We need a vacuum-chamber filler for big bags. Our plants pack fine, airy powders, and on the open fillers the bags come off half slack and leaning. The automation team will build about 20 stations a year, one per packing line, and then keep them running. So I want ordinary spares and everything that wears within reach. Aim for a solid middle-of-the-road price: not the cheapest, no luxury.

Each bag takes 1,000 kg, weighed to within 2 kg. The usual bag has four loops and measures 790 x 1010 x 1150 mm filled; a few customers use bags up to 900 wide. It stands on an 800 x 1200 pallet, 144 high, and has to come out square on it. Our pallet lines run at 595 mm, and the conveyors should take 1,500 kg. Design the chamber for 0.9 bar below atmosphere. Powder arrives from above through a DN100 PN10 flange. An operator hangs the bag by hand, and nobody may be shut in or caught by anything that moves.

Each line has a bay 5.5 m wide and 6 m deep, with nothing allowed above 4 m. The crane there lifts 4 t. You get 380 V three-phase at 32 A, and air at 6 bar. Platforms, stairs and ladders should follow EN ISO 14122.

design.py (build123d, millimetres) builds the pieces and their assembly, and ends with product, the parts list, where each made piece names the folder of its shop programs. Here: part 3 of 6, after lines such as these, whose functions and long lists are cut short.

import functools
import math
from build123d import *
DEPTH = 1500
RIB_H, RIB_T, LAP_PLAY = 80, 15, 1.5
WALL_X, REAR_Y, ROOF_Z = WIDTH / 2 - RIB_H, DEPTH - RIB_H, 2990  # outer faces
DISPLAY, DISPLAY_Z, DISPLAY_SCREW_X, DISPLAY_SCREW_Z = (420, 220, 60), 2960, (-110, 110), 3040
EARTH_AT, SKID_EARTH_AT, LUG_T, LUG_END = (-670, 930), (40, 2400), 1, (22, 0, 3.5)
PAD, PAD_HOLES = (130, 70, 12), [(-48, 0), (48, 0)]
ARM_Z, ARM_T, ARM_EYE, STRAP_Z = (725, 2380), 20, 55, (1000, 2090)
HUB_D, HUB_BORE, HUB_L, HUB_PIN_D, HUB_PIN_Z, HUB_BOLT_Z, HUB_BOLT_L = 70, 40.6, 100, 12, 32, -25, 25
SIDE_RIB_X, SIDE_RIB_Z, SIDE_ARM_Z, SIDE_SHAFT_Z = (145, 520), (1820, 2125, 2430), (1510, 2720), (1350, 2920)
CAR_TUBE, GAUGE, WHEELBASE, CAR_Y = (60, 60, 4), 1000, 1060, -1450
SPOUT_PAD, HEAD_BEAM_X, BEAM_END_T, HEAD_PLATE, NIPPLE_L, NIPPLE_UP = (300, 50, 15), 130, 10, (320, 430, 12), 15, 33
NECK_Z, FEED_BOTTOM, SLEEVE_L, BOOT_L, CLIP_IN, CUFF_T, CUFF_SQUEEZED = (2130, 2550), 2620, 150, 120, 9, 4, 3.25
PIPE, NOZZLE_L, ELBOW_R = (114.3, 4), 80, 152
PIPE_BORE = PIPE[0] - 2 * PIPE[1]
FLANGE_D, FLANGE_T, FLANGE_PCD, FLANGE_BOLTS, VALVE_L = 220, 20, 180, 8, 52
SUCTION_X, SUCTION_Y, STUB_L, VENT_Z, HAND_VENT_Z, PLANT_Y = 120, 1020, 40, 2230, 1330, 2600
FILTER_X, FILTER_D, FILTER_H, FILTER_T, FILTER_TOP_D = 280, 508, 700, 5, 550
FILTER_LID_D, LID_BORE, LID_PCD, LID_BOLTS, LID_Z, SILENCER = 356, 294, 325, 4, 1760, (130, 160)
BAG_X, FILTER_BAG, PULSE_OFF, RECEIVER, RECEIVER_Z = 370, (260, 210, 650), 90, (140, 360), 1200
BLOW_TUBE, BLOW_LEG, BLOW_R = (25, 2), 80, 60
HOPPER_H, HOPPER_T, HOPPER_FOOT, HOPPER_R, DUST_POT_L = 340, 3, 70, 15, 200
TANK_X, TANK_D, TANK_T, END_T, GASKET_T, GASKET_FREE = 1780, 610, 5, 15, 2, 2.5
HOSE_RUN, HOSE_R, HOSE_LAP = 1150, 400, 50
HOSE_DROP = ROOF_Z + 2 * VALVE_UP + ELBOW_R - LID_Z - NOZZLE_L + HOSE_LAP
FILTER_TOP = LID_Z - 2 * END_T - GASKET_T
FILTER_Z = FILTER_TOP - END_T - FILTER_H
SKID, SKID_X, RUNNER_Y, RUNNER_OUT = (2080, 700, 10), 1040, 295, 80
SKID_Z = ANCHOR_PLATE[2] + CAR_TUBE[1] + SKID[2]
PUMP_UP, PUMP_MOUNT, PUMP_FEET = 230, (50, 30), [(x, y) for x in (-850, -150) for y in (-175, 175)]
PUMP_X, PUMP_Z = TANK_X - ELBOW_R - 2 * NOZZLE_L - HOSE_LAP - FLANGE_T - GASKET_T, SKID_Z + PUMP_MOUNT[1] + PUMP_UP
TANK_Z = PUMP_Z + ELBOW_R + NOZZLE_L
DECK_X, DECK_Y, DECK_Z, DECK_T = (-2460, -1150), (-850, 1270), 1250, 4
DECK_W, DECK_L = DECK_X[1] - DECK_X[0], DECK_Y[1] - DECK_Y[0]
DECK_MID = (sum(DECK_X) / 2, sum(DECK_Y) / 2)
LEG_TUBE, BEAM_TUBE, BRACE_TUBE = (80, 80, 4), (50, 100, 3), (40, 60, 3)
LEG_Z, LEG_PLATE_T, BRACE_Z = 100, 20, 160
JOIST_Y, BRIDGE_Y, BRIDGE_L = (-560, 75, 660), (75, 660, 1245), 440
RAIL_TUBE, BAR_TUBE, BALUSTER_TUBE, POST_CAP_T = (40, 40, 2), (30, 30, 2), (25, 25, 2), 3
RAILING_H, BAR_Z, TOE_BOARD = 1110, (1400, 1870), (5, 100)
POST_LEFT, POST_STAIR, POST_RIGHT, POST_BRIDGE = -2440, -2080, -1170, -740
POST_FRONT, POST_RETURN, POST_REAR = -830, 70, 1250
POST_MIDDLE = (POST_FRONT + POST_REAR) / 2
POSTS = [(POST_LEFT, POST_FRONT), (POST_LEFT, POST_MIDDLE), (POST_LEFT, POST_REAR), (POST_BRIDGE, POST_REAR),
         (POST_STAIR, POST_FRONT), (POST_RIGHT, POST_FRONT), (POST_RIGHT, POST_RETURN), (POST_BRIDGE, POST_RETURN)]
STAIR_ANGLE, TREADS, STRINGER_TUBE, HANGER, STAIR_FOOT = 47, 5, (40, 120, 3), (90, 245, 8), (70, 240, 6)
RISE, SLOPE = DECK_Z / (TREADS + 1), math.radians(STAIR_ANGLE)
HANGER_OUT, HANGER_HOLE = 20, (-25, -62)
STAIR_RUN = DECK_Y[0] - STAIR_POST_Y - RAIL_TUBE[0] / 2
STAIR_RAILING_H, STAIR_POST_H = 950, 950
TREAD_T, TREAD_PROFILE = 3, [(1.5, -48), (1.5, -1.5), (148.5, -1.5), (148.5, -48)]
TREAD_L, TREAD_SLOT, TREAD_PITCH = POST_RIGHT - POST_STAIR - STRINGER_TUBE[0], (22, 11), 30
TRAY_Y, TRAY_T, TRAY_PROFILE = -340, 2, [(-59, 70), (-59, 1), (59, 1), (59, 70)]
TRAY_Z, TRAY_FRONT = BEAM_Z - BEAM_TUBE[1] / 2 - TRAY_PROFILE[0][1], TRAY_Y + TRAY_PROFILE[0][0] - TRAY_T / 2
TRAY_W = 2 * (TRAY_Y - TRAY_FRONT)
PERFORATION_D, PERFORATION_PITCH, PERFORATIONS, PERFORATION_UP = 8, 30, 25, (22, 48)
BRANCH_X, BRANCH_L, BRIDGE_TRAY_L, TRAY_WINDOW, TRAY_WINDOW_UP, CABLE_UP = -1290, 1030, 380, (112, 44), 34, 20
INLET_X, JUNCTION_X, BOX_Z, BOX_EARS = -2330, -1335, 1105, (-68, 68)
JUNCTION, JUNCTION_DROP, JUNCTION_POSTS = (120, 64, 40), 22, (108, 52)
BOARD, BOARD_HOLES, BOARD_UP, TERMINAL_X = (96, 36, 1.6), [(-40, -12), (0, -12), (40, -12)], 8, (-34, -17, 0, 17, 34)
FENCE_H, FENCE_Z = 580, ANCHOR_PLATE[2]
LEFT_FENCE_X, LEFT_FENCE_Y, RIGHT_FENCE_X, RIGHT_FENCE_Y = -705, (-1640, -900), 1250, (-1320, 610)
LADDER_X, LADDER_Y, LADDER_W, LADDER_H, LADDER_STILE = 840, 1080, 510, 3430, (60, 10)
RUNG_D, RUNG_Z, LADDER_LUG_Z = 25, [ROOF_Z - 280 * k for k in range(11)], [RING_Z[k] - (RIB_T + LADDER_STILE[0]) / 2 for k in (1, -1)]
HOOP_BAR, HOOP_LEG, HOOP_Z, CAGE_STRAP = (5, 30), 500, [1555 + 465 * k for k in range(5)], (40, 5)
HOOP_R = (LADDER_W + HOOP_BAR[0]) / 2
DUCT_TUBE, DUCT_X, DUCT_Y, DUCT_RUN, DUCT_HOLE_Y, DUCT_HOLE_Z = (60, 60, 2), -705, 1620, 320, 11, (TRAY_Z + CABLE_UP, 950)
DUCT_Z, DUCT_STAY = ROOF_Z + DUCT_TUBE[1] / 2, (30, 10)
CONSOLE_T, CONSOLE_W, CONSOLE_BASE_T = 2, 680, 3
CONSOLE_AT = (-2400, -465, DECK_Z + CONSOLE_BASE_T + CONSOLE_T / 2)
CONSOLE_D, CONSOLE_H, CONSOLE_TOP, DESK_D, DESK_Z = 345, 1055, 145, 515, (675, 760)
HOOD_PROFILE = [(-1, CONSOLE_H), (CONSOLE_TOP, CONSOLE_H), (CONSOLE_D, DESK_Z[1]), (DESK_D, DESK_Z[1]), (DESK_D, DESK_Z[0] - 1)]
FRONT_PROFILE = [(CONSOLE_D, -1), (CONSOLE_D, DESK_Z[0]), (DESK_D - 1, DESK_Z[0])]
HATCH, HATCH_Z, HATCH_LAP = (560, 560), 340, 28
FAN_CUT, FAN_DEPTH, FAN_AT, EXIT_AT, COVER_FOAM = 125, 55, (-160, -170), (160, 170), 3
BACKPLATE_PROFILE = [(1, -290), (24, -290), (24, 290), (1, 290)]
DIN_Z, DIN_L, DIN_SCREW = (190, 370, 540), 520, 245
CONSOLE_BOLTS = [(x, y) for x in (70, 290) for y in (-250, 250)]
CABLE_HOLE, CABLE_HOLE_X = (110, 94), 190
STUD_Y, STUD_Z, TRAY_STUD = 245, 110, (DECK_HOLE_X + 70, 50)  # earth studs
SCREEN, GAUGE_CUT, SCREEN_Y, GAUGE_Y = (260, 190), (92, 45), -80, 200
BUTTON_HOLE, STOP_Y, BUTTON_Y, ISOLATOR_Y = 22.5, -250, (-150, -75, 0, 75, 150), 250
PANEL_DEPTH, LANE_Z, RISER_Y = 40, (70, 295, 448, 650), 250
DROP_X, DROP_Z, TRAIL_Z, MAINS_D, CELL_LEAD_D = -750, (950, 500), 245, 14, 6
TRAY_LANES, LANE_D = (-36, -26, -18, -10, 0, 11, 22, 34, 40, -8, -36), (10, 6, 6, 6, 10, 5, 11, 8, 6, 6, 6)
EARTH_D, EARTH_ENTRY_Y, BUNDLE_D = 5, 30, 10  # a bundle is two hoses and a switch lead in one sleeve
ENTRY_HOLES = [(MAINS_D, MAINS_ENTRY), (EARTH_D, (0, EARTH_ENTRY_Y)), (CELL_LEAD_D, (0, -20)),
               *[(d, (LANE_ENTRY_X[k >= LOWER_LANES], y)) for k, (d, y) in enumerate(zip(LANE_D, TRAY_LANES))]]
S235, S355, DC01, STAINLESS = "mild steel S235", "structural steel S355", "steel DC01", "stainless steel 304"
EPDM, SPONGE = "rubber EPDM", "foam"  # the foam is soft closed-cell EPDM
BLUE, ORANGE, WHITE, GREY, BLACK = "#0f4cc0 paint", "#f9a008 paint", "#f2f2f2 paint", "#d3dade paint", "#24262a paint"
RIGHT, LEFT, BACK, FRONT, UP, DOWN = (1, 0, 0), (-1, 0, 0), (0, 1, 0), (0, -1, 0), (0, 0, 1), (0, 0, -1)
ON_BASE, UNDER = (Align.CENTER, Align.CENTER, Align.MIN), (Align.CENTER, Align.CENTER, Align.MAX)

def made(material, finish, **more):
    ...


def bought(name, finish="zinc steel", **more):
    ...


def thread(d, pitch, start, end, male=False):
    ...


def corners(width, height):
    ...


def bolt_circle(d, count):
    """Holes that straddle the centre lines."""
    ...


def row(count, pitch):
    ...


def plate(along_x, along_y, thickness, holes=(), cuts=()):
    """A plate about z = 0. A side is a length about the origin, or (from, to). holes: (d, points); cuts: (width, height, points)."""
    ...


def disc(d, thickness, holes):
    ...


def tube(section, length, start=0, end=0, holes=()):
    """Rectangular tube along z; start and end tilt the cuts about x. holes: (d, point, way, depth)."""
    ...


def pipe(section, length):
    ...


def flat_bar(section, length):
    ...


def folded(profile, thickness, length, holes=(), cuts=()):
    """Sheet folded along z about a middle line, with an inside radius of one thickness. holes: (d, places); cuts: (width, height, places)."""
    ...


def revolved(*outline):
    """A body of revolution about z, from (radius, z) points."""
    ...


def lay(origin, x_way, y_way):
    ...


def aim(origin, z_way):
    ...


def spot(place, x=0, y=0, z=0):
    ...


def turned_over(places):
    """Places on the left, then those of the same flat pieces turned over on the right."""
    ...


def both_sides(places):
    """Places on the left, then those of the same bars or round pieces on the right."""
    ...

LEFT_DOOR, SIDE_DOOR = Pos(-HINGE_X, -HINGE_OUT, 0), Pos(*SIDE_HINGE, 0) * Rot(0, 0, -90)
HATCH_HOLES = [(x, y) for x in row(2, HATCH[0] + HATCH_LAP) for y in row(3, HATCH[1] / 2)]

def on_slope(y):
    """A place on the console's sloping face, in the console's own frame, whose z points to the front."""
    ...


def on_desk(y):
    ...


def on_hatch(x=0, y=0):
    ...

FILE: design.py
# ---------------------------------------------------------------- valves and vacuum plant
FLANGE_HOLES, LID_HOLES = bolt_circle(FLANGE_PCD, FLANGE_BOLTS), bolt_circle(LID_PCD, LID_BOLTS)
VALVE_NECK, ACTUATOR_END, ACTUATOR_L, POSITIONER_L, LEVER = 140, 240, 200, 70, (220, 24, 12)


@made(S235, BLUE)
def make_nozzle():
    return pipe(PIPE, NOZZLE_L)


@made(S235, BLUE)
def make_suction_stub():
    return pipe(PIPE, STUB_L)


@made(S235, BLUE)
def make_pipe_flange():
    return disc(FLANGE_D, FLANGE_T, [(PIPE_BORE, [(0, 0)]), (18, FLANGE_HOLES)])


@made(S235, BLUE)
def make_tapped_flange():
    return disc(FLANGE_D, FLANGE_T, [(PIPE_BORE, [(0, 0)]), (16, FLANGE_HOLES)])


@bought("butt-weld elbow 90 deg DN100, EN 10253", BLUE, material=S235, grams=2600)
def make_elbow():
    with BuildPart() as piece:
        with BuildSketch():
            Circle(PIPE[0] / 2)
            Circle(PIPE_BORE / 2, mode=Mode.SUBTRACT)
        revolve(axis=Axis((ELBOW_R, 0, 0), BACK), revolution_arc=90)
    return piece.part


@made(S235, BLUE)
def make_suction_pipe():
    return pipe(PIPE, PLANT_Y - SUCTION_Y - ELBOW_R - HOSE_RUN + HOSE_LAP)


@made(S235, BLUE)
def make_clean_air_pipe():
    return pipe(PIPE, TANK_X - BAG_X - ELBOW_R - HOSE_RUN + HOSE_LAP)


@bought("vacuum hose, bore 114, conductive rubber with steel helix, 2600 long", "black rubber", material=EPDM, grams=6500)
def make_vacuum_hose():
    """From its level end along x, and down."""
    with BuildPart() as piece:
        with BuildLine():
            FilletPolyline((0, 0, 0), (HOSE_RUN, 0, 0), (HOSE_RUN, 0, -HOSE_DROP), radius=HOSE_R)
        with BuildSketch(Plane.YZ):
            Circle(PIPE[0] / 2 + CUFF_T)
            Circle(PIPE[0] / 2, mode=Mode.SUBTRACT)
        sweep()
    return piece.part


@bought("vacuum hose, bore 114, conductive rubber with steel helix, 150 long", "black rubber", material=EPDM, grams=380)
def make_pump_hose():
    return pipe((PIPE[0] + 2 * CUFF_T, CUFF_T), 3 * HOSE_LAP)


@bought("vent silencer DN100 PN10, flanged, with slotted guard", "aluminium", material="aluminium A356", grams=2100)
def make_vent_silencer():
    d, length = SILENCER
    with BuildPart() as piece:
        Cylinder(FLANGE_D / 2, FLANGE_T, align=ON_BASE)
        Cylinder(d / 2, length, align=ON_BASE)
        Cylinder(PIPE_BORE / 2, length - 10, align=ON_BASE, mode=Mode.SUBTRACT)
        with Locations(*FLANGE_HOLES):
            Hole(18 / 2)
        with Locations((0, 0, (length + FLANGE_T) / 2)):
            with PolarLocations(d / 2, 16):
                Box(40, 6, length - 3 * FLANGE_T, mode=Mode.SUBTRACT)
    return piece.part


def valve_body():
    """Wafer body with its rubber seat; the neck lies along x."""
    with BuildPart() as piece:
        Cylinder(80, VALVE_L)
        with Locations(Plane.YZ):
            Cylinder(20, VALVE_NECK, align=ON_BASE)
            Cylinder(8, 140, mode=Mode.SUBTRACT)
        Hole(50)
    return piece.part


def actuated_valve(positioner=False):
    with BuildPart() as piece:
        add(valve_body())
        with BuildSketch(Plane.XZ):
            with Locations(((VALVE_NECK + ACTUATOR_END) / 2, 0)):
                RectangleRounded(ACTUATOR_END - VALVE_NECK, 80, 18)
        extrude(amount=ACTUATOR_L / 2, both=True)
        if positioner:
            with Locations((ACTUATOR_END + POSITIONER_L / 2, 0, 0)):
                Box(POSITIONER_L, 130, 76)
    return piece.part


def valve_disc():
    with BuildPart() as piece:
        Sphere(49.9, rotation=(0, 0, 90))
        Box(100, 100, 8, mode=Mode.INTERSECT)
        with Locations(aim((0, 0, 0), RIGHT)):
            Cylinder(7.97, 139.9)
    return piece.part


CONTROL_VALVE = "wafer butterfly valve DN100 PN10, EPDM seat, normally closed: spring-to-close pneumatic rotary actuator 40 N m with 4-20 mA positioner and potentiometer"
SHUT_OFF_VALVE = "wafer butterfly valve DN100 PN10, EPDM seat, normally closed: spring-to-close pneumatic rotary actuator 40 N m with position switches"
VENT_VALVE = "wafer butterfly valve DN100 PN10, EPDM seat, normally open: spring-to-open pneumatic rotary actuator 40 N m with position switches"
HAND_VALVE = "wafer butterfly valve DN100 PN10, EPDM seat, hand lever that latches in a notch plate"


@bought(CONTROL_VALVE, "#8c949c paint", material="ductile iron", grams=8500)
def make_proportional_valve():
    return actuated_valve(positioner=True)


@bought(CONTROL_VALVE, "stainless steel", material=STAINLESS, grams=650)
def make_proportional_valve_disc():
    return valve_disc()


@bought(SHUT_OFF_VALVE, "#8c949c paint", material="ductile iron", grams=7200)
def make_butterfly_valve():
    return actuated_valve()


@bought(SHUT_OFF_VALVE, "stainless steel", material=STAINLESS, grams=650)
def make_butterfly_valve_disc():
    return valve_disc()


@bought(VENT_VALVE, "#8c949c paint", material="ductile iron", grams=7200)
def make_vent_valve():
    return actuated_valve()


@bought(VENT_VALVE, "stainless steel", material=STAINLESS, grams=650)
def make_vent_valve_disc():
    return valve_disc()


@bought(HAND_VALVE, "#8c949c paint", material="ductile iron", grams=4200)
def make_hand_valve():
    """Lets air into the chamber with neither power nor compressed air."""
    stop = -LEVER[1] / 2 - 4
    with BuildPart() as piece:
        add(valve_body())
        with Locations(Plane.YZ.offset(VALVE_NECK)):
            Cylinder(44, 6, align=UNDER)
            with Locations((32, stop), (stop, 32)):
                Box(8, 8, LEVER[2], align=ON_BASE)
            Hole(8, VALVE_NECK)
    return piece.part


@bought(HAND_VALVE, "red paint", material=STAINLESS, grams=1200)
def make_hand_valve_disc():
    length, width, thickness = LEVER
    with BuildPart() as piece:
        add(valve_disc())
        with Locations(Plane.YZ):
            Cylinder(7.97, VALVE_NECK + thickness, align=ON_BASE)
        with BuildSketch(Plane.YZ.offset(VALVE_NECK + 0.05)):
            Circle(18)
            SlotCenterPoint((length / 2, 0), (length, 0), width)
        extrude(amount=thickness)
    return piece.part


@made(S235, BLUE)
def make_skid_plate():
    mounts, earth = [(PUMP_X - SKID_X + x, y) for x, y in PUMP_FEET], (SKID_EARTH_AT[0] - SKID_X, SKID_EARTH_AT[1] - PLANT_Y)
    windows = [(560, 400, [((mounts[0][0] + mounts[-1][0]) / 2, 0)]), (480, 340, [(TANK_X - SKID_X, 0)])]
    return plate(*SKID, holes=[(12, mounts), (6, [earth])], cuts=windows)


@made(S235, BLUE)
def make_skid_runner():
    return tube(CAR_TUBE, SKID[0] + 2 * RUNNER_OUT)


@made(S235, BLUE)
def make_filter_post():
    return tube(LEG_TUBE, FILTER_Z + FILTER_H / 2 - SKID_Z)


@made(S235, BLUE)
def make_filter_shell():
    return pipe((FILTER_D, FILTER_T), FILTER_H)


HOPPER_INSIDE = [(PIPE_BORE / 2, 0), (HOPPER_FOOT, 0), (FILTER_D / 2 - FILTER_T - HOPPER_T, HOPPER_H - 20), (FILTER_D / 2 - FILTER_T - HOPPER_T, HOPPER_H + 20)]


@made(DC01, BLUE)
def make_filter_hopper():
    with BuildPart() as piece:
        with BuildSketch(Plane.XZ):
            with BuildLine():
                FilletPolyline(*HOPPER_INSIDE, radius=HOPPER_R)
                offset(amount=HOPPER_T, side=Side.RIGHT)
            make_face()
        revolve(axis=Axis.Z)
    return piece.part


@made(S235, BLUE)
def make_dust_pot():
    return pipe(PIPE, DUST_POT_L)


@bought("pipe end cap DN100, rubber with a steel disc moulded in", "black rubber", material=EPDM, grams=420)
def make_dust_pot_cap():
    r = PIPE[0] / 2
    return revolved((0, 0), (r, 0), (r, -4 * CLIP_IN), (r + CUFF_T, -4 * CLIP_IN), (r + CUFF_T, 2 * CUFF_T), (0, 2 * CUFF_T))


@made(S235, BLUE)
def make_filter_top():
    return disc(FILTER_TOP_D, END_T, [(PIPE_BORE, [(SUCTION_X - FILTER_X, 0)]), (FILTER_BAG[0] + 4, [(BAG_X - FILTER_X, 0)])])


@made(S235, BLUE)
def make_filter_inlet():
    return pipe(PIPE, LID_Z + STUB_L - FILTER_TOP)


@made(S235, BLUE)
def make_filter_ring():
    return disc(FILTER_LID_D, END_T, [(LID_BORE, [(0, 0)]), (12, LID_HOLES)])


@made(EPDM, "black rubber")
def make_filter_gasket():
    return disc(FILTER_LID_D, GASKET_FREE, [(LID_BORE, [(0, 0)]), (14, LID_HOLES)])


@made(S235, BLUE)
def make_filter_lid():
    """Clamps the filter bag by its flange; it comes off with four bolts and a hose clip, in reach from the floor."""
    return disc(FILTER_LID_D, END_T, [(PIPE_BORE, [(0, 0)]), (14, LID_HOLES), (20, [(0, -PULSE_OFF)])])


@made(S235, BLUE)
def make_blow_tube():
    """Leads the cleaning pulse from its valve to the axis of the filter bag."""
    with BuildPart() as piece:
        with BuildLine():
            FilletPolyline((0, 0, 0), (0, 0, -BLOW_LEG), (0, PULSE_OFF, -BLOW_LEG - PULSE_OFF), (0, PULSE_OFF, -2 * BLOW_LEG - PULSE_OFF), radius=BLOW_R)
        with BuildSketch():
            Circle(BLOW_TUBE[0] / 2)
            Circle(BLOW_TUBE[0] / 2 - BLOW_TUBE[1], mode=Mode.SUBTRACT)
        sweep()
    return piece.part


@bought("pleated filter bag 260 x 650, 5 m2, antistatic, with its own core and rubber flange", "white felt", material="felt", grams=3200)
def make_filter_bag():
    outer, inner, length, flange, top = FILTER_BAG[0] / 2, FILTER_BAG[1] / 2, FILTER_BAG[2], LID_BORE / 2, END_T + 2 * GASKET_T
    return revolved((0, -length), (outer, -length), (outer, 0), (flange, 0), (flange, top), (inner, top), (inner, 10 - length), (0, 10 - length))


@made(S235, BLUE)
def make_tank_shell():
    return pipe((TANK_D, TANK_T), ROOF_Z - TANK_Z - 2 * END_T)


@made(S235, BLUE)
def make_tank_end():
    return disc(TANK_D, END_T, [(PIPE_BORE, [(0, 0)])])


@made(S235, BLUE)
def make_tank_leg():
    return tube(CAR_TUBE, TANK_Z + 350 - SKID_Z)


@made(EPDM, "black rubber")
def make_pump_gasket():
    return disc(FLANGE_D, GASKET_FREE, [(PIPE[0], [(0, 0)]), (18, FLANGE_HOLES)])


PUMP_FOOT_T, PUMP_PLUG = 18, (-760, 0, 190)


@bought("rotary vane vacuum pump 300 m3/h, 7.5 kW 380 V, inlet DN100 PN10", "#6d757d paint", material="cast iron", grams=190000,
        threads=[thread(16, 2, (0, y, z), (-22, y, z)) for y, z in FLANGE_HOLES])
def make_vacuum_pump():
    """The origin is the middle of the inlet flange; pump, coupling and motor lie toward -x."""
    with BuildPart() as piece:
        with BuildSketch():
            Polygon((0, 0), (0, FLANGE_D / 2), (-22, FLANGE_D / 2), (-22, 62), (-80, 62), (-80, 160), (-480, 160), (-480, 105), (-560, 105),
                    (-560, 150), (-580, 150), (-580, 130), (-880, 130), (-880, 140), (-980, 140), (-1000, 115), (-1000, 0), align=None)
        revolve(axis=Axis.X)
        with Locations(*[(x, 0, -PUMP_UP) for x, _ in PUMP_FEET[::2]]):
            Box(70, 400, PUMP_FOOT_T, align=ON_BASE)
            Box(50, 150, 150, align=ON_BASE)
        with Locations((-280, 0, 120)):
            Box(360, 220, 190, align=ON_BASE)  # oil separator
            Cylinder(35, 260, align=ON_BASE)  # exhaust
        with Locations(PUMP_PLUG):
            Box(130, 120, 80, align=UNDER)
        with Locations(*[(x, y, -PUMP_UP) for x, y in PUMP_FEET]):
            Hole(14 / 2, 30)
        with Locations(Plane.YZ):
            Hole(50, 70)
            with Locations(*FLANGE_HOLES):
                Hole(16 / 2, 22)
    return piece.part


@bought("rubber mount 50 x 30, M12 stud and socket, 100 kg", "black rubber", material="rubber NR", grams=170,
        threads=[thread(12, 1.75, (0, 0, 0), (0, 0, -SKID[2]), True), thread(12, 1.75, (0, 0, PUMP_MOUNT[1]), (0, 0, PUMP_MOUNT[1] - 14))])
def make_pump_mount():
    r, height = PUMP_MOUNT[0] / 2, PUMP_MOUNT[1]
    return revolved((0, -SKID[2]), (6, -SKID[2]), (6, 0), (r, 0), (r, height), (6, height), (6, height - 14), (0, height - 14))


# ---------------------------------------------------------------- platform, stair and railings
@made(S235, WHITE)
def make_platform_leg():
    return tube(LEG_TUBE, DECK_Z - DECK_T - LEG_Z)


@made(S235, WHITE)
def make_leg_plate():
    return plate(*LEG_TUBE[:2], LEG_PLATE_T, holes=[(16, [(0, 0)])])


@bought("levelling foot M16 x 110, base 70", material=S235, grams=420, threads=[thread(16, 2, (0, 0, 30), (0, 0, 130), True)])
def make_levelling_foot():
    return revolved((0, 0), (35, 0), (35, 8), (14, 20), (11, 30), (8, 30), (8, 130), (0, 130))


@made(S235, WHITE)
def make_end_beam():
    return tube(BEAM_TUBE, DECK_W - 2 * LEG_TUBE[0])


@made(S235, WHITE)
def make_side_beam():
    return tube(BEAM_TUBE, DECK_L - 2 * LEG_TUBE[0])


@made(S235, WHITE)
def make_joist():
    return tube(BEAM_TUBE, DECK_W - 2 * BEAM_TUBE[0])


@made(S235, WHITE)
def make_bridge_beam():
    return tube(BEAM_TUBE, BRIDGE_L)


@made(S235, WHITE)
def make_end_brace():
    return tube(BRACE_TUBE, DECK_W - 2 * LEG_TUBE[0])


@made(S235, WHITE)
def make_side_brace():
    return tube(BRACE_TUBE, DECK_L - 2 * LEG_TUBE[0])


def post_notches(x0, y0):
    """Each post is pushed toward the middle of the plate, and the play lies on its other sides."""
    middles = [[v + math.copysign(LAP_PLAY / 2, v) for v in (x - x0, y - y0)] for x, y in POSTS]
    return RAIL_TUBE[0] + LAP_PLAY, RAIL_TUBE[1] + LAP_PLAY, list(map(tuple, middles))


@made(S235, WHITE)
def make_deck_plate():
    x0, y0 = CONSOLE_AT[0] - DECK_MID[0], CONSOLE_AT[1] - DECK_MID[1]
    return plate(DECK_W, DECK_L, DECK_T, holes=[(9, [(x0 + x, y0 + y) for x, y in CONSOLE_BOLTS])],
                 cuts=[(*CABLE_HOLE, [(x0 + CABLE_HOLE_X, TRAY_Y - DECK_MID[1])]), post_notches(*DECK_MID)])


@made(S235, WHITE)
def make_bridge_plate():
    return plate((0, BRIDGE_L), BRIDGE_Y[2] - BRIDGE_Y[0] + BEAM_TUBE[0], DECK_T, cuts=[post_notches(DECK_X[1], BRIDGE_Y[1])])


def tray_window(z):
    """The opening in a tray's wall where the next tray joins it."""
    return [(*TRAY_WINDOW, [lay((TRAY_PROFILE[-1][0], TRAY_WINDOW_UP, z), UP, BACK)])]


@made(DC01, "#8b9096 paint")
def make_cable_tray():
    ears = [aim((TRAY_PROFILE[0][0], BOX_Z - TRAY_Z, x + ear - DECK_MID[0]), RIGHT) for x in (INLET_X, JUNCTION_X) for ear in BOX_EARS]
    stud = [aim((TRAY_PROFILE[-1][0], TRAY_STUD[1], TRAY_STUD[0] - DECK_MID[0]), RIGHT)]
    perforation = [aim((TRAY_PROFILE[0][0], y, z), RIGHT) for y in PERFORATION_UP for z in row(PERFORATIONS, PERFORATION_PITCH)]
    return folded(TRAY_PROFILE, TRAY_T, DECK_W, holes=[(CLINCH_HOLE, ears), (6, stud), (PERFORATION_D, perforation)], cuts=tray_window(BRANCH_X - DECK_MID[0]))


@made(DC01, "#8b9096 paint")
def make_branch_tray():
    return folded(TRAY_PROFILE, TRAY_T, BRANCH_L, cuts=tray_window(TRAY_Y + (TRAY_W + BRANCH_L) / 2 - BRIDGE_Y[1]))


@made(DC01, "#8b9096 paint")
def make_bridge_tray():
    return folded(TRAY_PROFILE, TRAY_T, BRIDGE_TRAY_L)


@made(S235, ORANGE)
def make_stair_hanger():
    return plate(*HANGER, holes=[(14, [HANGER_HOLE])])


STRINGER_TOP = DECK_Z - STRINGER_TUBE[1] / 2 / math.cos(SLOPE)
STRINGER_L = (STRINGER_TOP - STAIR_FOOT[2]) / math.sin(SLOPE)


@made(S235, ORANGE)
def make_stringer():
    return tube(STRINGER_TUBE, STRINGER_L, start=-STAIR_ANGLE, end=90 - STAIR_ANGLE)


@made(S235, ORANGE)
def make_stair_foot():
    return plate(*STAIR_FOOT)


@made(S235, ORANGE)
def make_tread():
    slots = [(TREAD_PITCH * (k + 1), z) for k in range(4) for z in row(28 - k % 2, TREAD_PITCH)]
    with BuildPart() as piece:
        add(folded(TREAD_PROFILE, TREAD_T, TREAD_L))
        with BuildSketch(Plane.XZ):
            with Locations(*slots):
                SlotOverall(*TREAD_SLOT)
        extrude(amount=TREAD_T, mode=Mode.SUBTRACT)
    return piece.part


@made(S235, ORANGE)
def make_railing_post():
    return tube(RAIL_TUBE, DECK_T + RAILING_H - POST_CAP_T)


@made(S235, ORANGE)
def make_stair_post():
    return tube(RAIL_TUBE, STAIR_POST_H)


@made(S235, ORANGE)
def make_post_cap():
    with BuildPart() as piece:
        with BuildSketch():
            RectangleRounded(*RAIL_TUBE[:2], 1.5 * RAIL_TUBE[2])
        extrude(amount=POST_CAP_T)
    return piece.part


@made(S235, ORANGE)
def make_left_handrail():
    return tube(RAIL_TUBE, POST_MIDDLE - POST_FRONT - RAIL_TUBE[0])


@made(S235, ORANGE)
def make_left_railing_bar():
    return tube(BAR_TUBE, POST_MIDDLE - POST_FRONT - RAIL_TUBE[0])


@made(S235, ORANGE)
def make_rear_handrail():
    return tube(RAIL_TUBE, POST_BRIDGE - POST_LEFT - RAIL_TUBE[0])


@made(S235, ORANGE)
def make_rear_railing_bar():
    return tube(BAR_TUBE, POST_BRIDGE - POST_LEFT - RAIL_TUBE[0])


@made(S235, ORANGE)
def make_right_handrail():
    return tube(RAIL_TUBE, POST_RETURN - POST_FRONT - RAIL_TUBE[0])


@made(S235, ORANGE)
def make_right_railing_bar():
    return tube(BAR_TUBE, POST_RETURN - POST_FRONT - RAIL_TUBE[0])


@made(S235, ORANGE)
def make_bridge_handrail():
    return tube(RAIL_TUBE, POST_BRIDGE - POST_RIGHT - RAIL_TUBE[0])


@made(S235, ORANGE)
def make_bridge_railing_bar():
    return tube(BAR_TUBE, POST_BRIDGE - POST_RIGHT - RAIL_TUBE[0])


@made(S235, ORANGE)
def make_left_toe_board():
    return flat_bar(TOE_BOARD, POST_MIDDLE - POST_FRONT - RAIL_TUBE[0])


@made(S235, ORANGE)
def make_rear_toe_board():
    return flat_bar(TOE_BOARD, POST_BRIDGE - POST_LEFT - RAIL_TUBE[0])


@made(S235, ORANGE)
def make_right_toe_board():
    return flat_bar(TOE_BOARD, POST_RETURN - POST_FRONT - RAIL_TUBE[0])


@made(S235, ORANGE)
def make_bridge_toe_board():
    return flat_bar(TOE_BOARD, POST_BRIDGE - POST_RIGHT - RAIL_TUBE[0])


@made(S235, ORANGE)
def make_baluster():
    return tube(BALUSTER_TUBE, BAR_Z[1] - BAR_Z[0] - BAR_TUBE[1])


@made(S235, ORANGE)
def make_stair_handrail():
    return tube(RAIL_TUBE, STAIR_RUN / math.cos(SLOPE), start=-STAIR_ANGLE, end=-STAIR_ANGLE)


@made(S235, ORANGE)
def make_stair_railing_bar():
    return tube(BAR_TUBE, STAIR_RUN / math.cos(SLOPE), start=-STAIR_ANGLE, end=-STAIR_ANGLE)


@made(S235, ORANGE)
def make_stair_baluster():
    return tube(BALUSTER_TUBE, BAR_Z[1] - BAR_Z[0] - BAR_TUBE[1] / math.cos(SLOPE), start=STAIR_ANGLE, end=STAIR_ANGLE)


# ---------------------------------------------------------------- fences, ladder and cable duct
@made(S235, ORANGE)
def make_fence_post():
    return tube(RAIL_TUBE, FENCE_H - RAIL_TUBE[1] / 2, end=45)


@made(S235, ORANGE)
def make_fence_baluster():
    return tube(RAIL_TUBE, FENCE_H - 2 * RAIL_TUBE[1])


def fence_foot(span):
    return tube(RAIL_TUBE, span[1] - span[0] - RAIL_TUBE[1])


@made(S235, ORANGE)
def make_left_fence_top():
    return tube(RAIL_TUBE, LEFT_FENCE_Y[1] - LEFT_FENCE_Y[0], start=-45, end=45)


@made(S235, ORANGE)
def make_left_fence_foot():
    return fence_foot(LEFT_FENCE_Y)


@made(S235, ORANGE)
def make_right_fence_top():
    return tube(RAIL_TUBE, RIGHT_FENCE_Y[1] - RIGHT_FENCE_Y[0], start=-45, end=45)


@made(S235, ORANGE)
def make_right_fence_foot():
    return fence_foot(RIGHT_FENCE_Y)


@made(S235, ORANGE)
def make_ladder_stile():
    with BuildPart() as piece:
        Box(*LADDER_STILE, LADDER_H, align=ON_BASE)
        with Locations(*[aim((0, 0, z), FRONT) for z in LADDER_LUG_Z]):
            Hole(14 / 2)
    return piece.part


@made(S235, ORANGE)
def make_ladder_rung():
    with BuildPart() as piece:
        Cylinder(RUNG_D / 2, LADDER_W - 2 * LADDER_STILE[1])
    return piece.part


@made(S235, ORANGE)
def make_cage_hoop():
    with BuildPart() as piece:
        with BuildSketch():
            with BuildLine():
                Line((-HOOP_LEG, -HOOP_R), (0, -HOOP_R))
                CenterArc((0, 0), HOOP_R, -90, 180)
                Line((0, HOOP_R), (-HOOP_LEG, HOOP_R))
            trace(line_width=HOOP_BAR[0])
        extrude(amount=HOOP_BAR[1] / 2, both=True)
    return piece.part


@made(S235, ORANGE)
def make_cage_strap():
    return flat_bar(CAGE_STRAP, HOOP_Z[-1] - HOOP_Z[0] + HOOP_BAR[1])


@made(S235, BLUE)
def make_ladder_lug():
    return plate((WALL_X - LADDER_X, LADDER_STILE[0] / 2), *LADDER_STILE, holes=[(14, [(0, 0)])])


DUCT_HOLES = [aim((side * DUCT_TUBE[0] / 2, side * DUCT_HOLE_Y, z), (side, 0, 0)) for side, z in zip((-1, 1), DUCT_HOLE_Z)]


@made(S235, "#b8641e paint")
def make_duct_riser():
    return tube(DUCT_TUBE, DUCT_Z, end=45, holes=[(22, spot(at), -Plane(at).z_dir, DUCT_TUBE[2]) for at in DUCT_HOLES])


@made(S235, BLUE)
def make_duct_stay():
    return flat_bar(DUCT_STAY, DUCT_Y + DUCT_TUBE[1] / 2 - DEPTH)


@made(S235, "#b8641e paint")
def make_duct_top():
    return tube(DUCT_TUBE, DUCT_RUN, start=-45)


# ---------------------------------------------------------------- console
@made(DC01, GREY)
def make_console_side():
    with BuildPart() as piece:
        with BuildSketch():
            Polygon((0, 0), (CONSOLE_D, 0), (CONSOLE_D, DESK_Z[0]), (DESK_D, DESK_Z[0]), *HOOD_PROFILE[3:0:-1], (0, CONSOLE_H), align=None)
            offset(amount=CONSOLE_T / 2, kind=Kind.INTERSECTION)
        extrude(amount=CONSOLE_T / 2, both=True)
    return piece.part


@made(DC01, GREY)
def make_console_base():
    return plate((-CONSOLE_T / 2, CONSOLE_D + CONSOLE_T / 2), CONSOLE_W + 2 * CONSOLE_T, CONSOLE_BASE_T,
                 holes=[(10, CONSOLE_BOLTS)], cuts=[(*CABLE_HOLE, [(CABLE_HOLE_X, TRAY_Y - CONSOLE_AT[1])])])


@made(DC01, GREY)
def make_console_back():
    return plate(CONSOLE_W, (-CONSOLE_T / 2, CONSOLE_H - CONSOLE_T / 2), CONSOLE_T)


@made(DC01, GREY)
def make_console_hood():
    return folded(HOOD_PROFILE, CONSOLE_T, CONSOLE_W, holes=[(BUTTON_HOLE, [on_desk(y) for y in (STOP_Y, *BUTTON_Y, ISOLATOR_Y)])],
                  cuts=[(*SCREEN, [on_slope(SCREEN_Y)]), (*GAUGE_CUT, [on_slope(GAUGE_Y)])])


@made(DC01, GREY)
def make_console_front():
    return folded(FRONT_PROFILE, CONSOLE_T, CONSOLE_W, holes=[(CLINCH_HOLE, [on_hatch(x, y) for x, y in HATCH_HOLES])], cuts=[(*HATCH, [on_hatch()])])


@made(DC01, GREY)
def make_console_cover():
    return plate(*[side + 2 * HATCH_LAP for side in HATCH], CONSOLE_T, holes=[(5, HATCH_HOLES), (6, [(STUD_Y, STUD_Z - HATCH_Z)])], cuts=[(FAN_CUT, FAN_CUT, [FAN_AT, EXIT_AT])])


@made(SPONGE, "black rubber")
def make_console_gasket():
    return plate(*[side + 2 * HATCH_LAP for side in HATCH], COVER_FOAM, holes=[(5, HATCH_HOLES)], cuts=[(*HATCH, [(0, 0)])])


@made(DC01, GREY)
def make_backplate():
    screws = [aim((BACKPLATE_PROFILE[1][0], y, z - HATCH_Z), RIGHT) for y in (-DIN_SCREW, DIN_SCREW) for z in DIN_Z]
    stud = [aim((BACKPLATE_PROFILE[1][0], STUD_Y, STUD_Z - HATCH_Z), RIGHT)]
    return folded(BACKPLATE_PROFILE, CONSOLE_T, HATCH[1], holes=[(CLINCH_HOLE, screws), (6, stud)])


# ---------------------------------------------------------------- electrics and pneumatics
@bought("top-hat rail EN 60715 35 x 7.5 x 520", material=DC01, grams=170)
def make_din_rail():
    with BuildPart() as piece:
        with BuildSketch(Plane.YZ):
            Polygon((0, 0), (13.5, 0), (13.5, 6.5), (17.5, 6.5), (17.5, 7.5), (12.5, 7.5), (12.5, 1), (0, 1), align=None)
            mirror(about=Plane.YZ)
        extrude(amount=DIN_L / 2, both=True)
        with Locations((-DIN_SCREW, 0), (DIN_SCREW, 0)):
            Hole(4.5 / 2)
    return piece.part


# Rail devices: width, height, depth, which rail, and the middle of each along it.
DEVICES = {"supply": (60, 125, 120, 2, [-205]), "plc": (130, 100, 80, 2, [-80]), "analogue": (45, 100, 80, 2, [25]), "transmitter": (70, 100, 80, 2, [105]),
           "relay": (45, 100, 120, 2, [190]), "fuse": (22, 90, 70, 2, [-160]), "pump breaker": (45, 89, 78, 1, [-190]), "breaker": (54, 85, 75, 1, [-130, -70]),
           "contactor": (45, 85, 95, 1, [20, 90, 160]), "inverter": (72, 145, 135, 0, [-180, -80]), "terminals": (200, 60, 50, 0, [TRAY_Y - CONSOLE_AT[1]])}


def rail_device(kind):
    """A housing with terminal shoulders, whose foot clips behind the lips of a top-hat rail."""
    width, height, depth = DEVICES[kind][:3]
    with BuildPart() as piece:
        with BuildSketch(Plane.YZ):
            Polygon((0, 7.5), (17.5, 7.5), (17.5, 6.5), (17, 6.5), (17.7, 4), (height / 2, 4), (height / 2, depth - 15),
                    (height / 2 - 8, depth - 15), (height / 2 - 8, depth), (0, depth), align=None)
            mirror(about=Plane.YZ)
        extrude(amount=width / 2, both=True)
    return piece.part

@bought("power supply 380 V to 24 V 10 A, rail clip", "#9aa0a6 plastic", material="PC", grams=900)
def make_power_supply():
    return rail_device("supply")


@bought("PLC 24 V, 24 inputs, 16 outputs, fieldbus, rail clip", "#3c4650 plastic", material="PC", grams=500)
def make_plc():
    return rail_device("plc")


@bought("analogue module 4-20 mA, 4 in, 2 out, rail clip", "#3c4650 plastic", material="PC", grams=180)
def make_analogue_module():
    return rail_device("analogue")


@bought("weight transmitter 24 V, excitation 10 V, rail clip", "#2f6b45 plastic", material="PC", grams=250)
def make_weight_transmitter():
    return rail_device("transmitter")


@bought("configurable two-channel safety relay 24 V, 20 safe inputs, 4 safe outputs, rail clip", "#e8c415 plastic", material="PC", grams=240)
def make_safety_relay():
    return rail_device("relay")


@bought("electronic fuse 24 V, four ways of 4 A, rail clip", "#9aa0a6 plastic", material="PC", grams=120)
def make_control_fuse():
    return rail_device("fuse")


@bought("motor-protective circuit breaker 380 V 13 to 18 A, rail clip", "#55595e plastic", material="PC", grams=350)
def make_pump_breaker():
    return rail_device("pump breaker")


@bought("three-pole circuit breaker 380 V 6 A, rail clip", "white plastic", material="PC", grams=350)
def make_circuit_breaker():
    return rail_device("breaker")


@bought("contactor 380 V 25 A, coil 24 V, rail clip", "#55595e plastic", material="PC", grams=450)
def make_contactor():
    return rail_device("contactor")


@bought("inverter 380 V 0.75 kW with brake output, rail clip", "#25282c plastic", material="PC", grams=1100)
def make_inverter():
    return rail_device("inverter")


@bought("terminal strip 32 A, 36 double ways, rail clip", "#b9b4a4 plastic", material="PA6", grams=450)
def make_terminal_strip():
    return rail_device("terminals")


def panel_unit(cut):
    with BuildPart() as piece:
        Box(cut[0] + 14, cut[1] + 14, 6, align=ON_BASE)
        fillet(piece.edges().filter_by(Axis.Z), 4)
        Box(cut[0] - 0.2, cut[1] - 0.2, PANEL_DEPTH, align=UNDER)
        with Locations((0, 0, -CONSOLE_T)):
            Box(cut[0] + 1, 20, 8, align=UNDER)  # spring clips
        with Locations((0, 0, 6)):
            Box(cut[0] - 20, cut[1] - 16, 2, mode=Mode.SUBTRACT)
    return piece.part


@bought("touch screen 10 inch 24 V, with panel clips", "#22262b plastic", material="PC", grams=1100)
def make_touch_screen():
    return panel_unit(SCREEN)


@bought("digital vacuum gauge 96 x 48, 24 V, with panel clips", "#22262b plastic", material="PC", grams=220)
def make_vacuum_gauge():
    return panel_unit(GAUGE_CUT)


def filter_grille(depth):
    with BuildPart() as piece:
        Box(FAN_CUT + 24, FAN_CUT + 24, 5, align=ON_BASE)
        fillet(piece.edges().filter_by(Axis.Z), 4)
        Box(FAN_CUT - 0.2, FAN_CUT - 0.2, depth, align=UNDER)
        with Locations((0, 0, -CONSOLE_T)):
            Box(FAN_CUT + 1, 20, 8, align=UNDER)  # spring clips
        with GridLocations(0, 12, 1, 9):
            Box(FAN_CUT - 15, 6, 3 * depth, mode=Mode.SUBTRACT)
    return piece.part


@bought("filter fan IP54, 24 V 5 W, 55 m3/h, snap-in", "#c8ccd0 plastic", material="ABS", grams=450)
def make_filter_fan():
    return filter_grille(FAN_DEPTH)


@bought("exit filter IP54, snap-in", "#c8ccd0 plastic", material="ABS", grams=150)
def make_exit_filter():
    return filter_grille(22)


BUTTON_THREAD, BUTTON_DEPTH = [thread(22, 1.5, (0, 0, 0), (0, 0, -30), True)], 30


@bought("emergency stop button 22 mm, two NC contacts", "red plastic", material="PA6", grams=70, threads=BUTTON_THREAD)
def make_emergency_stop():
    return revolved((0, -BUTTON_DEPTH), (11, -BUTTON_DEPTH), (11, 0), (15, 0), (15, 8), (10, 8), (10, 14), (20, 14), (20, 20), (14, 25), (0, 26))


@bought("push button 22 mm, 24 V", "green plastic", material="PA6", grams=40, threads=BUTTON_THREAD)
def make_push_button():
    return revolved((0, -BUTTON_DEPTH), (11, -BUTTON_DEPTH), (11, 0), (15, 0), (14, 7), (11, 7), (11, 9), (0, 9))


@bought("lockable main switch 380 V 32 A, 22 mm centre mounting", "#e8c415 plastic", material="PA6", grams=160, threads=BUTTON_THREAD)
def make_main_switch():
    with BuildPart() as piece:
        Box(60, 60, 5, align=ON_BASE)
        Cylinder(22, 10, align=ON_BASE)
        Box(12, 50, 20, align=ON_BASE)
        Cylinder(11, BUTTON_DEPTH, align=UNDER)
    return piece.part


@bought("ring nut M22 x 1.5", "black plastic", material="PA6", grams=4, threads=[thread(22, 1.5, (0, 0, 0), (0, 0, 6))])
def make_button_nut():
    return pipe((30, 4), 6)


CONTACT_BLOCK, SWITCH_BLOCK, COLLAR_L = (40, 30, 45), (48, 48, 48), 10
COLLAR_THREAD = [thread(22, 1.5, (0, 0, 0), (0, 0, COLLAR_L))]


def switch_block(size):
    """Contacts and terminals behind a panel, worked by the plunger or shaft in their operator's barrel; the collar is drawn as a thread"""
    with BuildPart() as piece:
        Box(*size, align=ON_BASE)
        Cylinder(22 / 2, COLLAR_L + 1, align=ON_BASE, mode=Mode.SUBTRACT)
    return piece.part


@bought("contact block 24 V for a 22 mm button, with collar", "#3c4650 plastic", material="PA6", grams=35, threads=COLLAR_THREAD)
def make_contact_block():
    return switch_block(CONTACT_BLOCK)


@bought("three-pole switch block 380 V 32 A for a 22 mm handle, with collar and earth terminal", "#3c4650 plastic", material="PA6", grams=130, threads=COLLAR_THREAD)
def make_main_switch_block():
    return switch_block(SWITCH_BLOCK)


M20_STUB, SCREWED_UNIT_H, BAG_SENSOR_H = [thread(20, 1.5, (0, 0, 0), (0, 0, -12), True)], 70, 35


def screwed_unit(d, height, bore=0):
    """A round body over a hexagon and an M20 x 1.5 stub; the sealing ring sunk in the hexagon's face is one with it"""
    with BuildPart() as piece:
        with BuildSketch():
            RegularPolygon(27 / 2, 6, major_radius=False)
        extrude(amount=10)
        Cylinder(10, 12, align=UNDER)
        with Locations((0, 0, 10)):
            Cylinder(d / 2, height - 10, align=ON_BASE)
        chamfer(piece.edges().group_by(Axis.Z)[-1], 3)
        if bore:
            Hole(bore / 2)
    return piece.part


@bought("vacuum transmitter 0 to -100 kPa, 4-20 mA, M20 x 1.5", "stainless steel", material=STAINLESS, grams=180, threads=M20_STUB)
def make_vacuum_sensor():
    return screwed_unit(26, SCREWED_UNIT_H)


@bought("photoelectric dust detector 24 V, M20 x 1.5", "stainless steel", material=STAINLESS, grams=300, threads=M20_STUB)
def make_dust_detector():
    return screwed_unit(44, SCREWED_UNIT_H)


@bought("differential pressure transmitter 0 to 50 kPa, 4-20 mA, M20 x 1.5", "stainless steel", material=STAINLESS, grams=140, threads=M20_STUB)
def make_bag_pressure_sensor():
    return screwed_unit(26, BAG_SENSOR_H)


@bought("backwash pulse valve 24 V, coaxial DN15, M20 x 1.5, with hose tail", "#8c949c paint", material="aluminium A380", grams=450, threads=M20_STUB)
def make_backwash_valve():
    with BuildPart() as piece:
        add(screwed_unit(50, SCREWED_UNIT_H))
        Cylinder(9, SCREWED_UNIT_H + NIPPLE_L, align=ON_BASE)
        with Locations((0, 0, 0), (0, 0, SCREWED_UNIT_H)):
            Hole(15 / 2, 2 * NIPPLE_L)  # outlet and inlet
    return piece.part


@bought("potted vacuum cable gland M20 x 1.5, for 6 mm", "stainless steel", material=STAINLESS, grams=70, threads=M20_STUB)
def make_feedthrough():
    return screwed_unit(24, 28, bore=CELL_LEAD_D)


@bought("potted vacuum cable gland M20 x 1.5, for 10 mm", "stainless steel", material=STAINLESS, grams=70, threads=M20_STUB)
def make_motor_feedthrough():
    return screwed_unit(24, 28, bore=LANE_D[4])


@bought("potted vacuum gland M20 x 1.5, for a bundle of 10 mm", "stainless steel", material=STAINLESS, grams=70, threads=M20_STUB)
def make_hose_feedthrough():
    return screwed_unit(24, 28, bore=BUNDLE_D)


@bought("split cable entry plate 110 x 94 with strain-relief grommets, snap-in", "black rubber", material="TPE", grams=150)
def make_cable_entry_grommet():
    with BuildPart() as piece:
        Box(*CABLE_HOLE, DECK_T + CONSOLE_BASE_T)
        with Locations(*[(0, 0, z) for z in row(2, DECK_T + CONSOLE_BASE_T + 3)]):
            Box(CABLE_HOLE[0] + 4, CABLE_HOLE[1] + 4, 3)
        for d, at in ENTRY_HOLES:
            with Locations(at):
                Hole(d / 2)
    return piece.part


@bought("rubber grommet for a 22 hole, bore 17", "black rubber", material=EPDM, grams=2)
def make_duct_grommet():
    wall = DUCT_TUBE[2]
    return revolved((8.5, 2), (13, 2), (13, 0), (11, 0), (11, -wall), (12, -wall), (11, -wall - 2), (8.5, -wall - 2))


EAR_T = 4


def eared_box(size, ears, hole, drop=0):
    """A housing on z = 0 whose fixing strip stands out at both ends of x."""
    with BuildPart() as piece:
        with Locations((0, -drop)):
            Box(*size, align=ON_BASE)
        fillet(piece.edges().filter_by(Axis.Z), 4)
        Box(2 * ears + 16, 16, EAR_T, align=ON_BASE)
        with Locations((-ears, 0), (ears, 0)):
            Hole(hole / 2)
    return piece.part


ISLAND, REGULATOR, STOP_BOX, INLET_BOX = (70, 376, 50), (64, 70, 70), (68, 68, 50), (88, 170, 85)
SLICES, SLICE_H, INLET_DROP = row(14, 24), 22, 50
DOOR_SWITCH, SWITCH_DROP, RADAR, SCANNER, RECEIVER_AT = (70, 80, 28), 23, (76, 120, 50), (80, 70, 60), (0, 30, 95)


@bought("valve island 24 V: fourteen solenoid valves, two on regulator plates, fieldbus, 40 inputs, 4-20 mA in and out", "#9aa0a6 plastic", material="aluminium A380", grams=3400)
def make_valve_island():
    with BuildPart() as piece:
        add(eared_box(ISLAND, PAD_HOLES[1][0], 6.6))
        with Locations(*[(0, y, ISLAND[2]) for y in SLICES]):
            Box(60, 18, SLICE_H, align=ON_BASE)
    return piece.part


@bought("air filter regulator G1/2, 6 bar, with lockable two-channel monitored 24 V dump and soft-start valve", "#9aa0a6 plastic", material="aluminium A380", grams=1500)
def make_air_regulator():
    with BuildPart() as piece:
        add(eared_box(REGULATOR, PAD_HOLES[1][0], 6.6))
        with Locations(aim((0, -25, 38), BACK)):
            Cylinder(22, 190)
    return piece.part


@bought("air receiver 5 l, 11 bar, with check valve, drain and bracket", "#9aa0a6 paint", material=S235, grams=3200)
def make_air_receiver():
    with BuildPart() as piece:
        with Locations(aim(RECEIVER_AT, BACK)):
            Cylinder(RECEIVER[0] / 2, RECEIVER[1], align=ON_BASE)
        fillet(piece.edges().filter_by(GeomType.CIRCLE), 40)
        add(eared_box((60, 160, 35), PAD_HOLES[1][0], 6.6, -50))
    return piece.part


def stop_box():
    with BuildPart() as piece:
        add(eared_box(STOP_BOX, PAD_HOLES[1][0], 6.6))
        Cylinder(11, STOP_BOX[2] + 14, align=ON_BASE)
        with Locations((0, 0, STOP_BOX[2] + 14)):
            Cylinder(20, 11, align=ON_BASE)
    return piece.part


@bought("emergency stop button in a vented box, lit, two NC contacts", "#e8c415 plastic", material="PC", grams=260)
def make_inside_stop_button():
    return stop_box()


@bought("emergency stop button in a box, two NC contacts", "#e8c415 plastic", material="PC", grams=240)
def make_floor_stop_button():
    return stop_box()


@bought("fail-safe inductive door switch 24 V, two safe outputs, EN ISO 14119", "#e8c415 plastic", material="PC", grams=220)
def make_door_switch():
    return eared_box(DOOR_SWITCH, PAD_HOLES[1][0], 6.6, SWITCH_DROP)


@bought("safety radar presence sensor 24 V, two safe outputs, potted", "#e8c415 plastic", material="PC", grams=450)
def make_presence_radar():
    return eared_box(RADAR, PAD_HOLES[1][0], 6.6)


@bought("safety laser scanner 24 V, field 3 m, switched fields, two safe outputs", "#22262b plastic", material="PC", grams=700)
def make_safety_scanner():
    return eared_box(SCANNER, PAD_HOLES[1][0], 6.6)


@bought("mains inlet box 380 V 32 A, five-pole connector", "black plastic", material="PC", grams=700)
def make_mains_inlet():
    with BuildPart() as piece:
        add(eared_box(INLET_BOX, BOX_EARS[1], 4.5, INLET_DROP))
        with Locations(aim((0, -INLET_DROP - INLET_BOX[1] / 2, INLET_BOX[2] / 2), FRONT)):
            Hole(63 / 2, 45)  # IEC 60309
    return piece.part


@bought("junction box 120 x 64 x 40 with five grommets", "#77756f paint", material="aluminium A380", grams=210,
        threads=[thread(3, 0.5, (x, y, BOARD_UP), (x, y, 2)) for x, y in BOARD_HOLES]
        + [thread(4, 0.7, (x, y, JUNCTION[2]), (x, y, JUNCTION[2] - 10)) for x, y in corners(*JUNCTION_POSTS)])
def make_junction_box():
    width, height, depth = JUNCTION
    with BuildPart() as piece:
        add(eared_box(JUNCTION, BOX_EARS[1], 4.5, JUNCTION_DROP).moved(Pos(0, JUNCTION_DROP)))
        with Locations((0, 0, 3)):
            Box(width - 5, height - 5, depth, align=ON_BASE, mode=Mode.SUBTRACT)
        with Locations(*[(x, y, depth) for x, y in corners(*JUNCTION_POSTS)]):
            Box(9, 9, depth - 1, align=UNDER)
            Hole(4 / 2, 10)
        with Locations(*[(x, y, BOARD_UP) for x, y in BOARD_HOLES]):
            Cylinder(3.2, BOARD_UP - 1, align=UNDER)
            Hole(3 / 2, BOARD_UP - 2)
        with Locations(*[aim((x, height / 2, BOARD_UP + 5), BACK) for x in TERMINAL_X]):
            Hole(CELL_LEAD_D / 2, 4)
    return piece.part


@bought("lid of junction box 120 x 64", "#77756f paint", material="aluminium A380", grams=60)
def make_junction_lid():
    with BuildPart() as piece:
        Box(*JUNCTION[:2], 3, align=ON_BASE)
        fillet(piece.edges().filter_by(Axis.Z), 4)
        with Locations(*corners(*JUNCTION_POSTS)):
            Hole(4.5 / 2)
    return piece.part


@made("FR4", "green")
def make_summing_board():
    with BuildPart() as piece:
        Box(*BOARD, align=ON_BASE)
        with Locations(*BOARD_HOLES):
            Hole(3.2 / 2)
    return piece.part


DISPLAY_HOLES = [(x, DISPLAY_SCREW_Z - DISPLAY_Z) for x in DISPLAY_SCREW_X]


@bought("LED matrix display 420 x 220, 24 V 30 W", "#7a0c2c plastic", material="aluminium 6063-T6", grams=2800,
        threads=[thread(8, 1.25, (x, y, 0), (x, y, 14)) for x, y in DISPLAY_HOLES])
def make_display():
    width, height, depth = DISPLAY
    with BuildPart() as piece:
        Box(width, height, depth, align=ON_BASE)
        with Locations((0, 0, depth)):
            Box(width - 20, height - 20, 4, mode=Mode.SUBTRACT)
        with Locations(*DISPLAY_HOLES):
            Hole(8 / 2, 14)
    return piece.part


# ---------------------------------------------------------------- fasteners; those of the doors and conveyors are set with thread lock
WASHER_T, CLINCH_HOLE = 3, 5.4
HEXAGON = {6: (10, 4, 5.2), 8: (13, 5.3, 6.8), 10: (16, 6.4, 8.4), 12: (18, 7.5, 10.8), 14: (21, 8.8, 12.8), 16: (24, 10, 14.8), 20: (30, 12.5, 10)}  # across flats, head, nut


def hexagon_bolt(d, length):
    with BuildPart() as piece:
        with BuildSketch():
            RegularPolygon(HEXAGON[d][0] / 2, 6, major_radius=False)
        extrude(amount=HEXAGON[d][1])
        Cylinder(d / 2, length, align=UNDER)
    return piece.part


def hexagon_nut(d):
    with BuildPart() as piece:
        with BuildSketch():
            RegularPolygon(HEXAGON[d][0] / 2, 6, major_radius=False)
        extrude(amount=HEXAGON[d][2])
        Hole(d / 2)
    return piece.part


def lock_nut(d):
    with BuildPart() as piece:
        add(hexagon_nut(d))
        with Locations((0, 0, HEXAGON[d][2])):
            Cone(0.47 * HEXAGON[d][0], 0.4 * HEXAGON[d][0], 0.3 * d, align=ON_BASE)
        Hole(d / 2)
    return piece.part


def socket_screw(d, length, head, key):
    with BuildPart() as piece:
        Cylinder(head / 2, d, align=ON_BASE)
        Cylinder(d / 2, length, align=UNDER)
        with BuildSketch(Plane.XY.offset(d)):
            RegularPolygon(key / 2, 6, major_radius=False)
        extrude(amount=-0.55 * d, mode=Mode.SUBTRACT)
    return piece.part


@bought("ISO4026 M8x8", "blackened steel")
def make_set_screw():
    with BuildPart() as piece:
        Cylinder(4, 8, align=UNDER)
        chamfer(piece.edges().group_by(Axis.Z)[0], 0.6)
        with BuildSketch():
            RegularPolygon(2, 6, major_radius=False)
        extrude(amount=-3, mode=Mode.SUBTRACT)
    return piece.part


@bought("ISO4017 M14x30")
def make_bearing_bolt():
    return hexagon_bolt(14, 30)


@bought("ISO4017 M10x25", "blackened steel")
def make_roller_bolt():
    return hexagon_bolt(10, 25)


@bought("ISO4017 M6x10")
def make_guide_bolt():
    return hexagon_bolt(6, 10)


@bought("ISO4017 M10x25")
def make_motor_bolt():
    return hexagon_bolt(10, 25)


@bought("ISO4017 M12x65")
def make_wheel_bolt():
    return hexagon_bolt(12, 65)


@bought("ISO4017 M10x25")
def make_cell_bolt():
    return hexagon_bolt(10, 25)


@bought("ISO4017 M10x25", "blackened steel")
def make_hub_bolt():
    return hexagon_bolt(10, HUB_BOLT_L)


@bought("ISO4017 M10x25")
def make_hatch_bolt():
    return hexagon_bolt(10, 25)


@bought("ISO4017 M10x20")
def make_spout_bolt():
    return hexagon_bolt(10, 20)


@bought("ISO4017 M16x90")
def make_flange_bolt():
    return hexagon_bolt(16, 90)


@bought("ISO4017 M16x40")
def make_inlet_bolt():
    return hexagon_bolt(16, 40)


@bought("ISO4017 M12x30")
def make_pump_bolt():
    return hexagon_bolt(12, 30)


@bought("ISO4017 M12x30")
def make_lid_bolt():
    return hexagon_bolt(12, 30)


@bought("ISO4017 M12x35")
def make_ladder_bolt():
    return hexagon_bolt(12, 35)


@bought("ISO4017 M8x20")
def make_console_bolt():
    return hexagon_bolt(8, 20)


@bought("ISO4017 M6x10")
def make_earth_bolt():
    return hexagon_bolt(6, 10)


@bought("ISO7040 M12")
def make_wheel_nut():
    return lock_nut(12)


@bought("ISO7040 M8")
def make_console_nut():
    return lock_nut(8)


@bought("CLINCH M4")
def make_clinch_nut():
    return revolved((2, -0.9), (CLINCH_HOLE / 2, -0.9), (CLINCH_HOLE / 2, 0), (3.95, 0), (3.95, 2), (2, 2))


@bought("ISO4017 M16x35")
def make_clamp_bolt():
    return hexagon_bolt(16, 35)


@bought("ISO7089 M16")
def make_clamp_washer():
    return pipe((30, 6.5), WASHER_T)


@bought("STUD M6x12")
def make_earth_stud():
    return revolved((0, 0), (3, 0), (3, 11.4), (2.4, 12), (0, 12))


@bought("ISO4032 M6")
def make_earth_nut():
    return hexagon_nut(6)


@bought("ring cable lug M6, 6 mm2, serrated", "zinc steel", material="copper", grams=3)
def make_earth_lug():
    with BuildPart() as piece:
        with BuildSketch():
            Circle(6)
            Rectangle(LUG_END[0], 5, align=(Align.MIN, Align.CENTER))
        extrude(amount=LUG_T)
        Hole(6.4 / 2)
        with Locations(aim(LUG_END, RIGHT)):
            Cylinder(3, 10, align=UNDER)
    return piece.part


@bought("ISO10511 M16x1.5")
def make_tow_nut():
    return lock_nut(16)


@bought("ISO10511 M16x1.5")
def make_lift_nut():
    return lock_nut(16)


@bought("ISO4035 M20x1.5")
def make_absorber_nut():
    return hexagon_nut(20)


@bought("ISO4032 M16")
def make_foot_nut():
    return hexagon_nut(16)


@bought("ISO7040 M12")
def make_ladder_nut():
    return lock_nut(12)


@bought("ISO4762 M8x20", "blackened steel")
def make_window_screw():
    return socket_screw(8, 20, 13, 6)


@bought("ISO4762 M8x20")
def make_display_screw():
    return socket_screw(8, 20, 13, 6)


@bought("ISO4762 M8x25")
def make_stand_screw():
    return socket_screw(8, 25, 13, 6)


@bought("ISO4762 M8x25")
def make_lift_screw():
    return socket_screw(8, 25, 13, 6)


@bought("ISO4762 M8x30")
def make_hook_screw():
    return socket_screw(8, 30, 13, 6)


@bought("ISO4762 M10x25")
def make_cell_screw():
    return socket_screw(10, 25, 16, 8)


@bought("ISO4762 M10x25")
def make_actuator_screw():
    return socket_screw(10, 25, 16, 8)


@bought("ISO4762 M4x8")
def make_skirt_screw():
    return socket_screw(4, 8, 7, 3)


@bought("ISO4762 M4x8")
def make_guard_screw():
    return socket_screw(4, 8, 7, 3)


@bought("ISO4762 M6x12")
def make_pad_screw():
    return socket_screw(6, 12, 10, 5)


@bought("ISO4762 M4x10")
def make_cover_screw():
    return socket_screw(4, 10, 7, 3)


@bought("ISO4762 M4x8")
def make_din_screw():
    return socket_screw(4, 8, 7, 3)


@bought("ISO4762 M4x8")
def make_box_screw():
    return socket_screw(4, 8, 7, 3)


@bought("ISO4762 M4x10")
def make_junction_screw():
    return socket_screw(4, 10, 7, 3)


@bought("ISO4762 M3x6")
def make_board_screw():
    return socket_screw(3, 6, 5.5, 2.5)


# ---------------------------------------------------------------- where the pieces stand
def facing(x, y, z):
    """Upright, with z toward the viewer."""
    return lay((x, y, z), RIGHT, UP)


def sideways(x, y, z):
    """Upright, with z to the right."""
    return lay((x, y, z), BACK, UP)


def lengthways(x, y, z):
    """Upright, with z to the rear."""
    return lay((x, y, z), LEFT, UP)


def downstairs(x, y, z):
    return lay((x, y, z), RIGHT, (0, -math.sin(SLOPE), math.cos(SLOPE)))


def raised(places, z, points=((0, 0),)):
    """The given points of each place, so far along its z."""
    return [at * Pos(x, y, z) for at in places for x, y in points]


def inverted(places):
    return [at * Rot(180, 0, 0) for at in places]


def on_leaves(places):
    return turned_over([LEFT_DOOR * at for at in places])


def on_hinges(front_levels, side_levels):
    return both_sides([LEFT_DOOR * Pos(0, 0, z) for z in front_levels]) + [SIDE_DOOR * Pos(0, 0, z) for z in side_levels]


def under_arms(place):
    return on_leaves([Pos(0, 0, z) * place for z in ARM_Z]) + [SIDE_DOOR * Pos(0, 0, z) * place for z in SIDE_ARM_Z]
